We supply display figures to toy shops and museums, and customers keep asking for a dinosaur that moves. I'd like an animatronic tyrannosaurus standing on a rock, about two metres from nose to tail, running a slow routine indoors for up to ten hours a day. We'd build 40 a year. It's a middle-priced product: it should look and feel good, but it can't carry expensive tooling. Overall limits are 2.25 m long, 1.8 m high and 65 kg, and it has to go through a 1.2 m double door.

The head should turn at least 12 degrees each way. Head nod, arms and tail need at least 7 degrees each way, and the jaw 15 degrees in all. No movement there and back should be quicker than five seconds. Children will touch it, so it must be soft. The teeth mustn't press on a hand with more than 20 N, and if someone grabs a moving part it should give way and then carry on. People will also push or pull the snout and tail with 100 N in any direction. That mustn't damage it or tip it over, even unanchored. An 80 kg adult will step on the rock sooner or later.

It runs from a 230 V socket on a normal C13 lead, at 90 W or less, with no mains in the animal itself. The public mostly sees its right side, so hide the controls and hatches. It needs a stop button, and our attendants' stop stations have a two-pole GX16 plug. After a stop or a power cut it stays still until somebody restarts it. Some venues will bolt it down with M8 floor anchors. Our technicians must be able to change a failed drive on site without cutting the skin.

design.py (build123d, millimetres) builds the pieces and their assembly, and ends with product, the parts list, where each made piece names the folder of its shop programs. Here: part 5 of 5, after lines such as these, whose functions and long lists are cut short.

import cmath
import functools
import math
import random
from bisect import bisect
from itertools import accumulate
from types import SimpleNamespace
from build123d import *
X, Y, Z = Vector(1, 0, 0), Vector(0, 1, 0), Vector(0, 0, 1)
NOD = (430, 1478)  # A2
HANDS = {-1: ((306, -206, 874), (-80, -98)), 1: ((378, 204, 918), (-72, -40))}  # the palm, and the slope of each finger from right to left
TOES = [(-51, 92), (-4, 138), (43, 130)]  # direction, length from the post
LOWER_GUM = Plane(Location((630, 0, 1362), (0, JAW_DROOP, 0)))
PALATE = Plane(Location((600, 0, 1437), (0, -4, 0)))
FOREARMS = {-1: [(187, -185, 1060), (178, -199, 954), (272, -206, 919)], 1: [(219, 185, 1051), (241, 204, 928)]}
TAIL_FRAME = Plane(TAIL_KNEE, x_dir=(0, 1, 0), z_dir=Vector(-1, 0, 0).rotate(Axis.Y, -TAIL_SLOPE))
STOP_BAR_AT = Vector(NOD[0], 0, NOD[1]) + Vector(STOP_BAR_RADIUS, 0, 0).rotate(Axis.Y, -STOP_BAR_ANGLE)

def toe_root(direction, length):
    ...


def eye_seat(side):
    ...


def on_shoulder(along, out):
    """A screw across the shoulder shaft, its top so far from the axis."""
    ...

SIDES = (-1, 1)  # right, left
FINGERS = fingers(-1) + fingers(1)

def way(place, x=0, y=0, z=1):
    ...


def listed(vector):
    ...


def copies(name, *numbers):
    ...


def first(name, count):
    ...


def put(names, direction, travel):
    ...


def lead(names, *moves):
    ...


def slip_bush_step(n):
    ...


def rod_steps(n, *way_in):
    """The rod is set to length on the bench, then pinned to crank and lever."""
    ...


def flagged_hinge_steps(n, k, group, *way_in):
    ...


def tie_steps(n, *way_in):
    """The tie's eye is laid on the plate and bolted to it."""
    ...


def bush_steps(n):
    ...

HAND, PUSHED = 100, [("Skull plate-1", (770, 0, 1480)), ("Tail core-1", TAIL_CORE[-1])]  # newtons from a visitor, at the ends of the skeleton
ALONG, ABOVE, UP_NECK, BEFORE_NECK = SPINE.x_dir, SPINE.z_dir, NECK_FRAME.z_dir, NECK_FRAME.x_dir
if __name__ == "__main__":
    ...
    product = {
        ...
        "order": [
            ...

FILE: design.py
            *flagged_hinge_steps(1, 1, "head", (Vector(NOD[0], 0, NOD[1]) - STOP_BAR_AT).normalized() * 20, Z * 160), *rod_steps(2, -X * 50), put("Balance spring-1", -BEFORE_NECK, 15),
            {"group": "tail", "steps": [{"put": ["Tail plate-1"]}, put("Pivot sleeve-3", Z, 45), put("Tail core-1", -Z, 30), put("Tail gusset-1", Z, 30),
                                        put(["Long tail strut-1", "Short tail strut-1"], TAIL_FRAME.y_dir, 30),
                                        put("Large tail ring-1", TAIL_FRAME.z_dir, 560), put("Small tail ring-1", TAIL_FRAME.z_dir, 380), *bush_steps(3), slip_bush_step(5)]},
            *flagged_hinge_steps(3, 2, "tail", -X * 150), *rod_steps(5, -Y * 23, -Z * 120),
            {"group": "drawer", "steps": [
                {"put": ["Tray-1"]}, put("Service panel-1", Y, 30), put("Partition-1", Z, 30), put(["Supply-1", "Terminal cover-1"], Z, 60), put(first("Supply washer", 4), -Z, 15), put(first("Supply screw", 4), -Z, 15),
                put(first("Standoff", 6), Z, 40), put(first("Standoff screw", 6), -Z, 15), put("Board-1", Z, 40), put(first("Board screw", 6), Z, 40), put(["Mains inlet-1", "Mains switch-1"], Y, 45),
                put(["Stop body-1", "Stop button-1"], Y, 30), put("Stop nut-1", -Y, 30), put("Stop contacts-1", -Y, 30), put("Earth stud-1", -Z, 20), put("Earth nut-1", Z, 30),
                put("Earth washer-1", Z, 30), put("Earth nut-2", Z, 30), put(["Start body-1", "Start button-1"], Y, 40), put("Start nut-1", -Y, 35),
                put("Remote socket-1", -Y, 20), put("Remote nut-1", Y, 15), put("Remote plug-1", Y, 15), *tie_steps(7, Z * 30), put("Hood-1", Z, 80), put(first("Hood screw", 4), Z, 15)]},
            put("@drawer", Y, 560), put(first("Panel screw", 2), Y, 20),
            put("Right flank-1", -Y, 260), put("Left flank-1", Y, 260), put("Flank zip-1", Y, 40),
            *(step for name, side, claws in (("Right", -1, (1, 2)), ("Left", 1, (3, 4))) for step in (
                {"group": f"{name} arm", "steps": [{"put": [f"{name} arm core-1"]}, put(f"{name} finger wire-1", (Vector(HANDS[side][0]) - Vector(FOREARMS[side][-1])).normalized(), 15),
                                                   {"put": [f"{name} arm-1"], "in_place": "poured"}, *(put(f"Hand claw-{n}", way(FINGERS[n - 1], 1, 0, 0), 15) for n in claws)]},
                put(f"@{name} arm", Y * side, 140))),
            put(first("Arm bolt", 2), way(on_shoulder(0, 0)), 20), put(first("Arm screw", 2), way(on_shoulder(0, 0)), 15),
            put("Right skull-1", -Y, 160), put("Left skull-1", Y, 160), put("Skull zip-1", Z, 30), *(put(f"Eye-{n}", eye_seat(side).z_dir, 30) for n, side in enumerate(SIDES, 1)),
            lead("Mouth lining-1", PALATE.x_dir * 20, -Z * 30, X * 280), lead("Palate-1", -Z * 50, X * 260), lead("Right upper teeth-1", -Z * 10, X * 260), lead("Left upper teeth-1", -Z * 10, X * 260),
            put("Jaw-1", -LOWER_GUM.z_dir, 160), lead("Tongue-1", LOWER_GUM.z_dir * 10, LOWER_GUM.x_dir * 300), lead("Lower teeth-1", LOWER_GUM.z_dir * 10, LOWER_GUM.x_dir * 260),
            lead("Throat gusset-1", -X * 2, -Z * 45, -Y * 250), put("Right neck-1", -Y, 160), put("Left neck-1", Y, 160), put("Neck zip-1", Y, 30),
            lead("Throat-1", (Vector(1, 0, -3)).normalized() * 50, X * 250), put("Belly-1", -ABOVE, 200),
            put("Right leg inside-1", Y, 80), put("Right leg outside-1", -Y, 160), put("Left leg inside-1", -Y, 80), put("Left leg outside-1", Y, 160),
            lead(first("Foot", 2), Z * 16, X * 150), *(lead(copies("Toe claw", n, n + 3), way(toe_root(*toe), 1, 0, 0) * 21, Z * 70) for n, toe in enumerate(TOES, 1)),
            put("Tail back-1", -TAIL_FRAME.y_dir, 200), put("Tail underside-1", TAIL_FRAME.y_dir, 200),
        ],
        "show": [
            {"move": {"neck crank": 90, "jaw crank": 90, "tail crank": 90}, "seconds": 1.5},
            {"move": {"nod crank": 90, "jaw crank": 180, "arms crank": 90, "neck crank": 180}, "seconds": 1.5},
            {"move": {"neck crank": 270, "jaw crank": 270, "arms crank": 180, "tail crank": 180, "nod crank": 180}, "seconds": 1.5},
            {"move": {"nod crank": 270, "jaw crank": 360, "arms crank": 270, "tail crank": 270, "neck crank": 360}, "seconds": 1.5},
        ],
        "spec": {
            "grams": 50000, "size": [2015, None, 1635], "volts": 230, "watts": 90,
            "loads": [{"on": on, "newtons": HAND, "way": listed(push), "at": listed(point)} for on, point in PUSHED for push in (-Z, Y)],
        },
    }
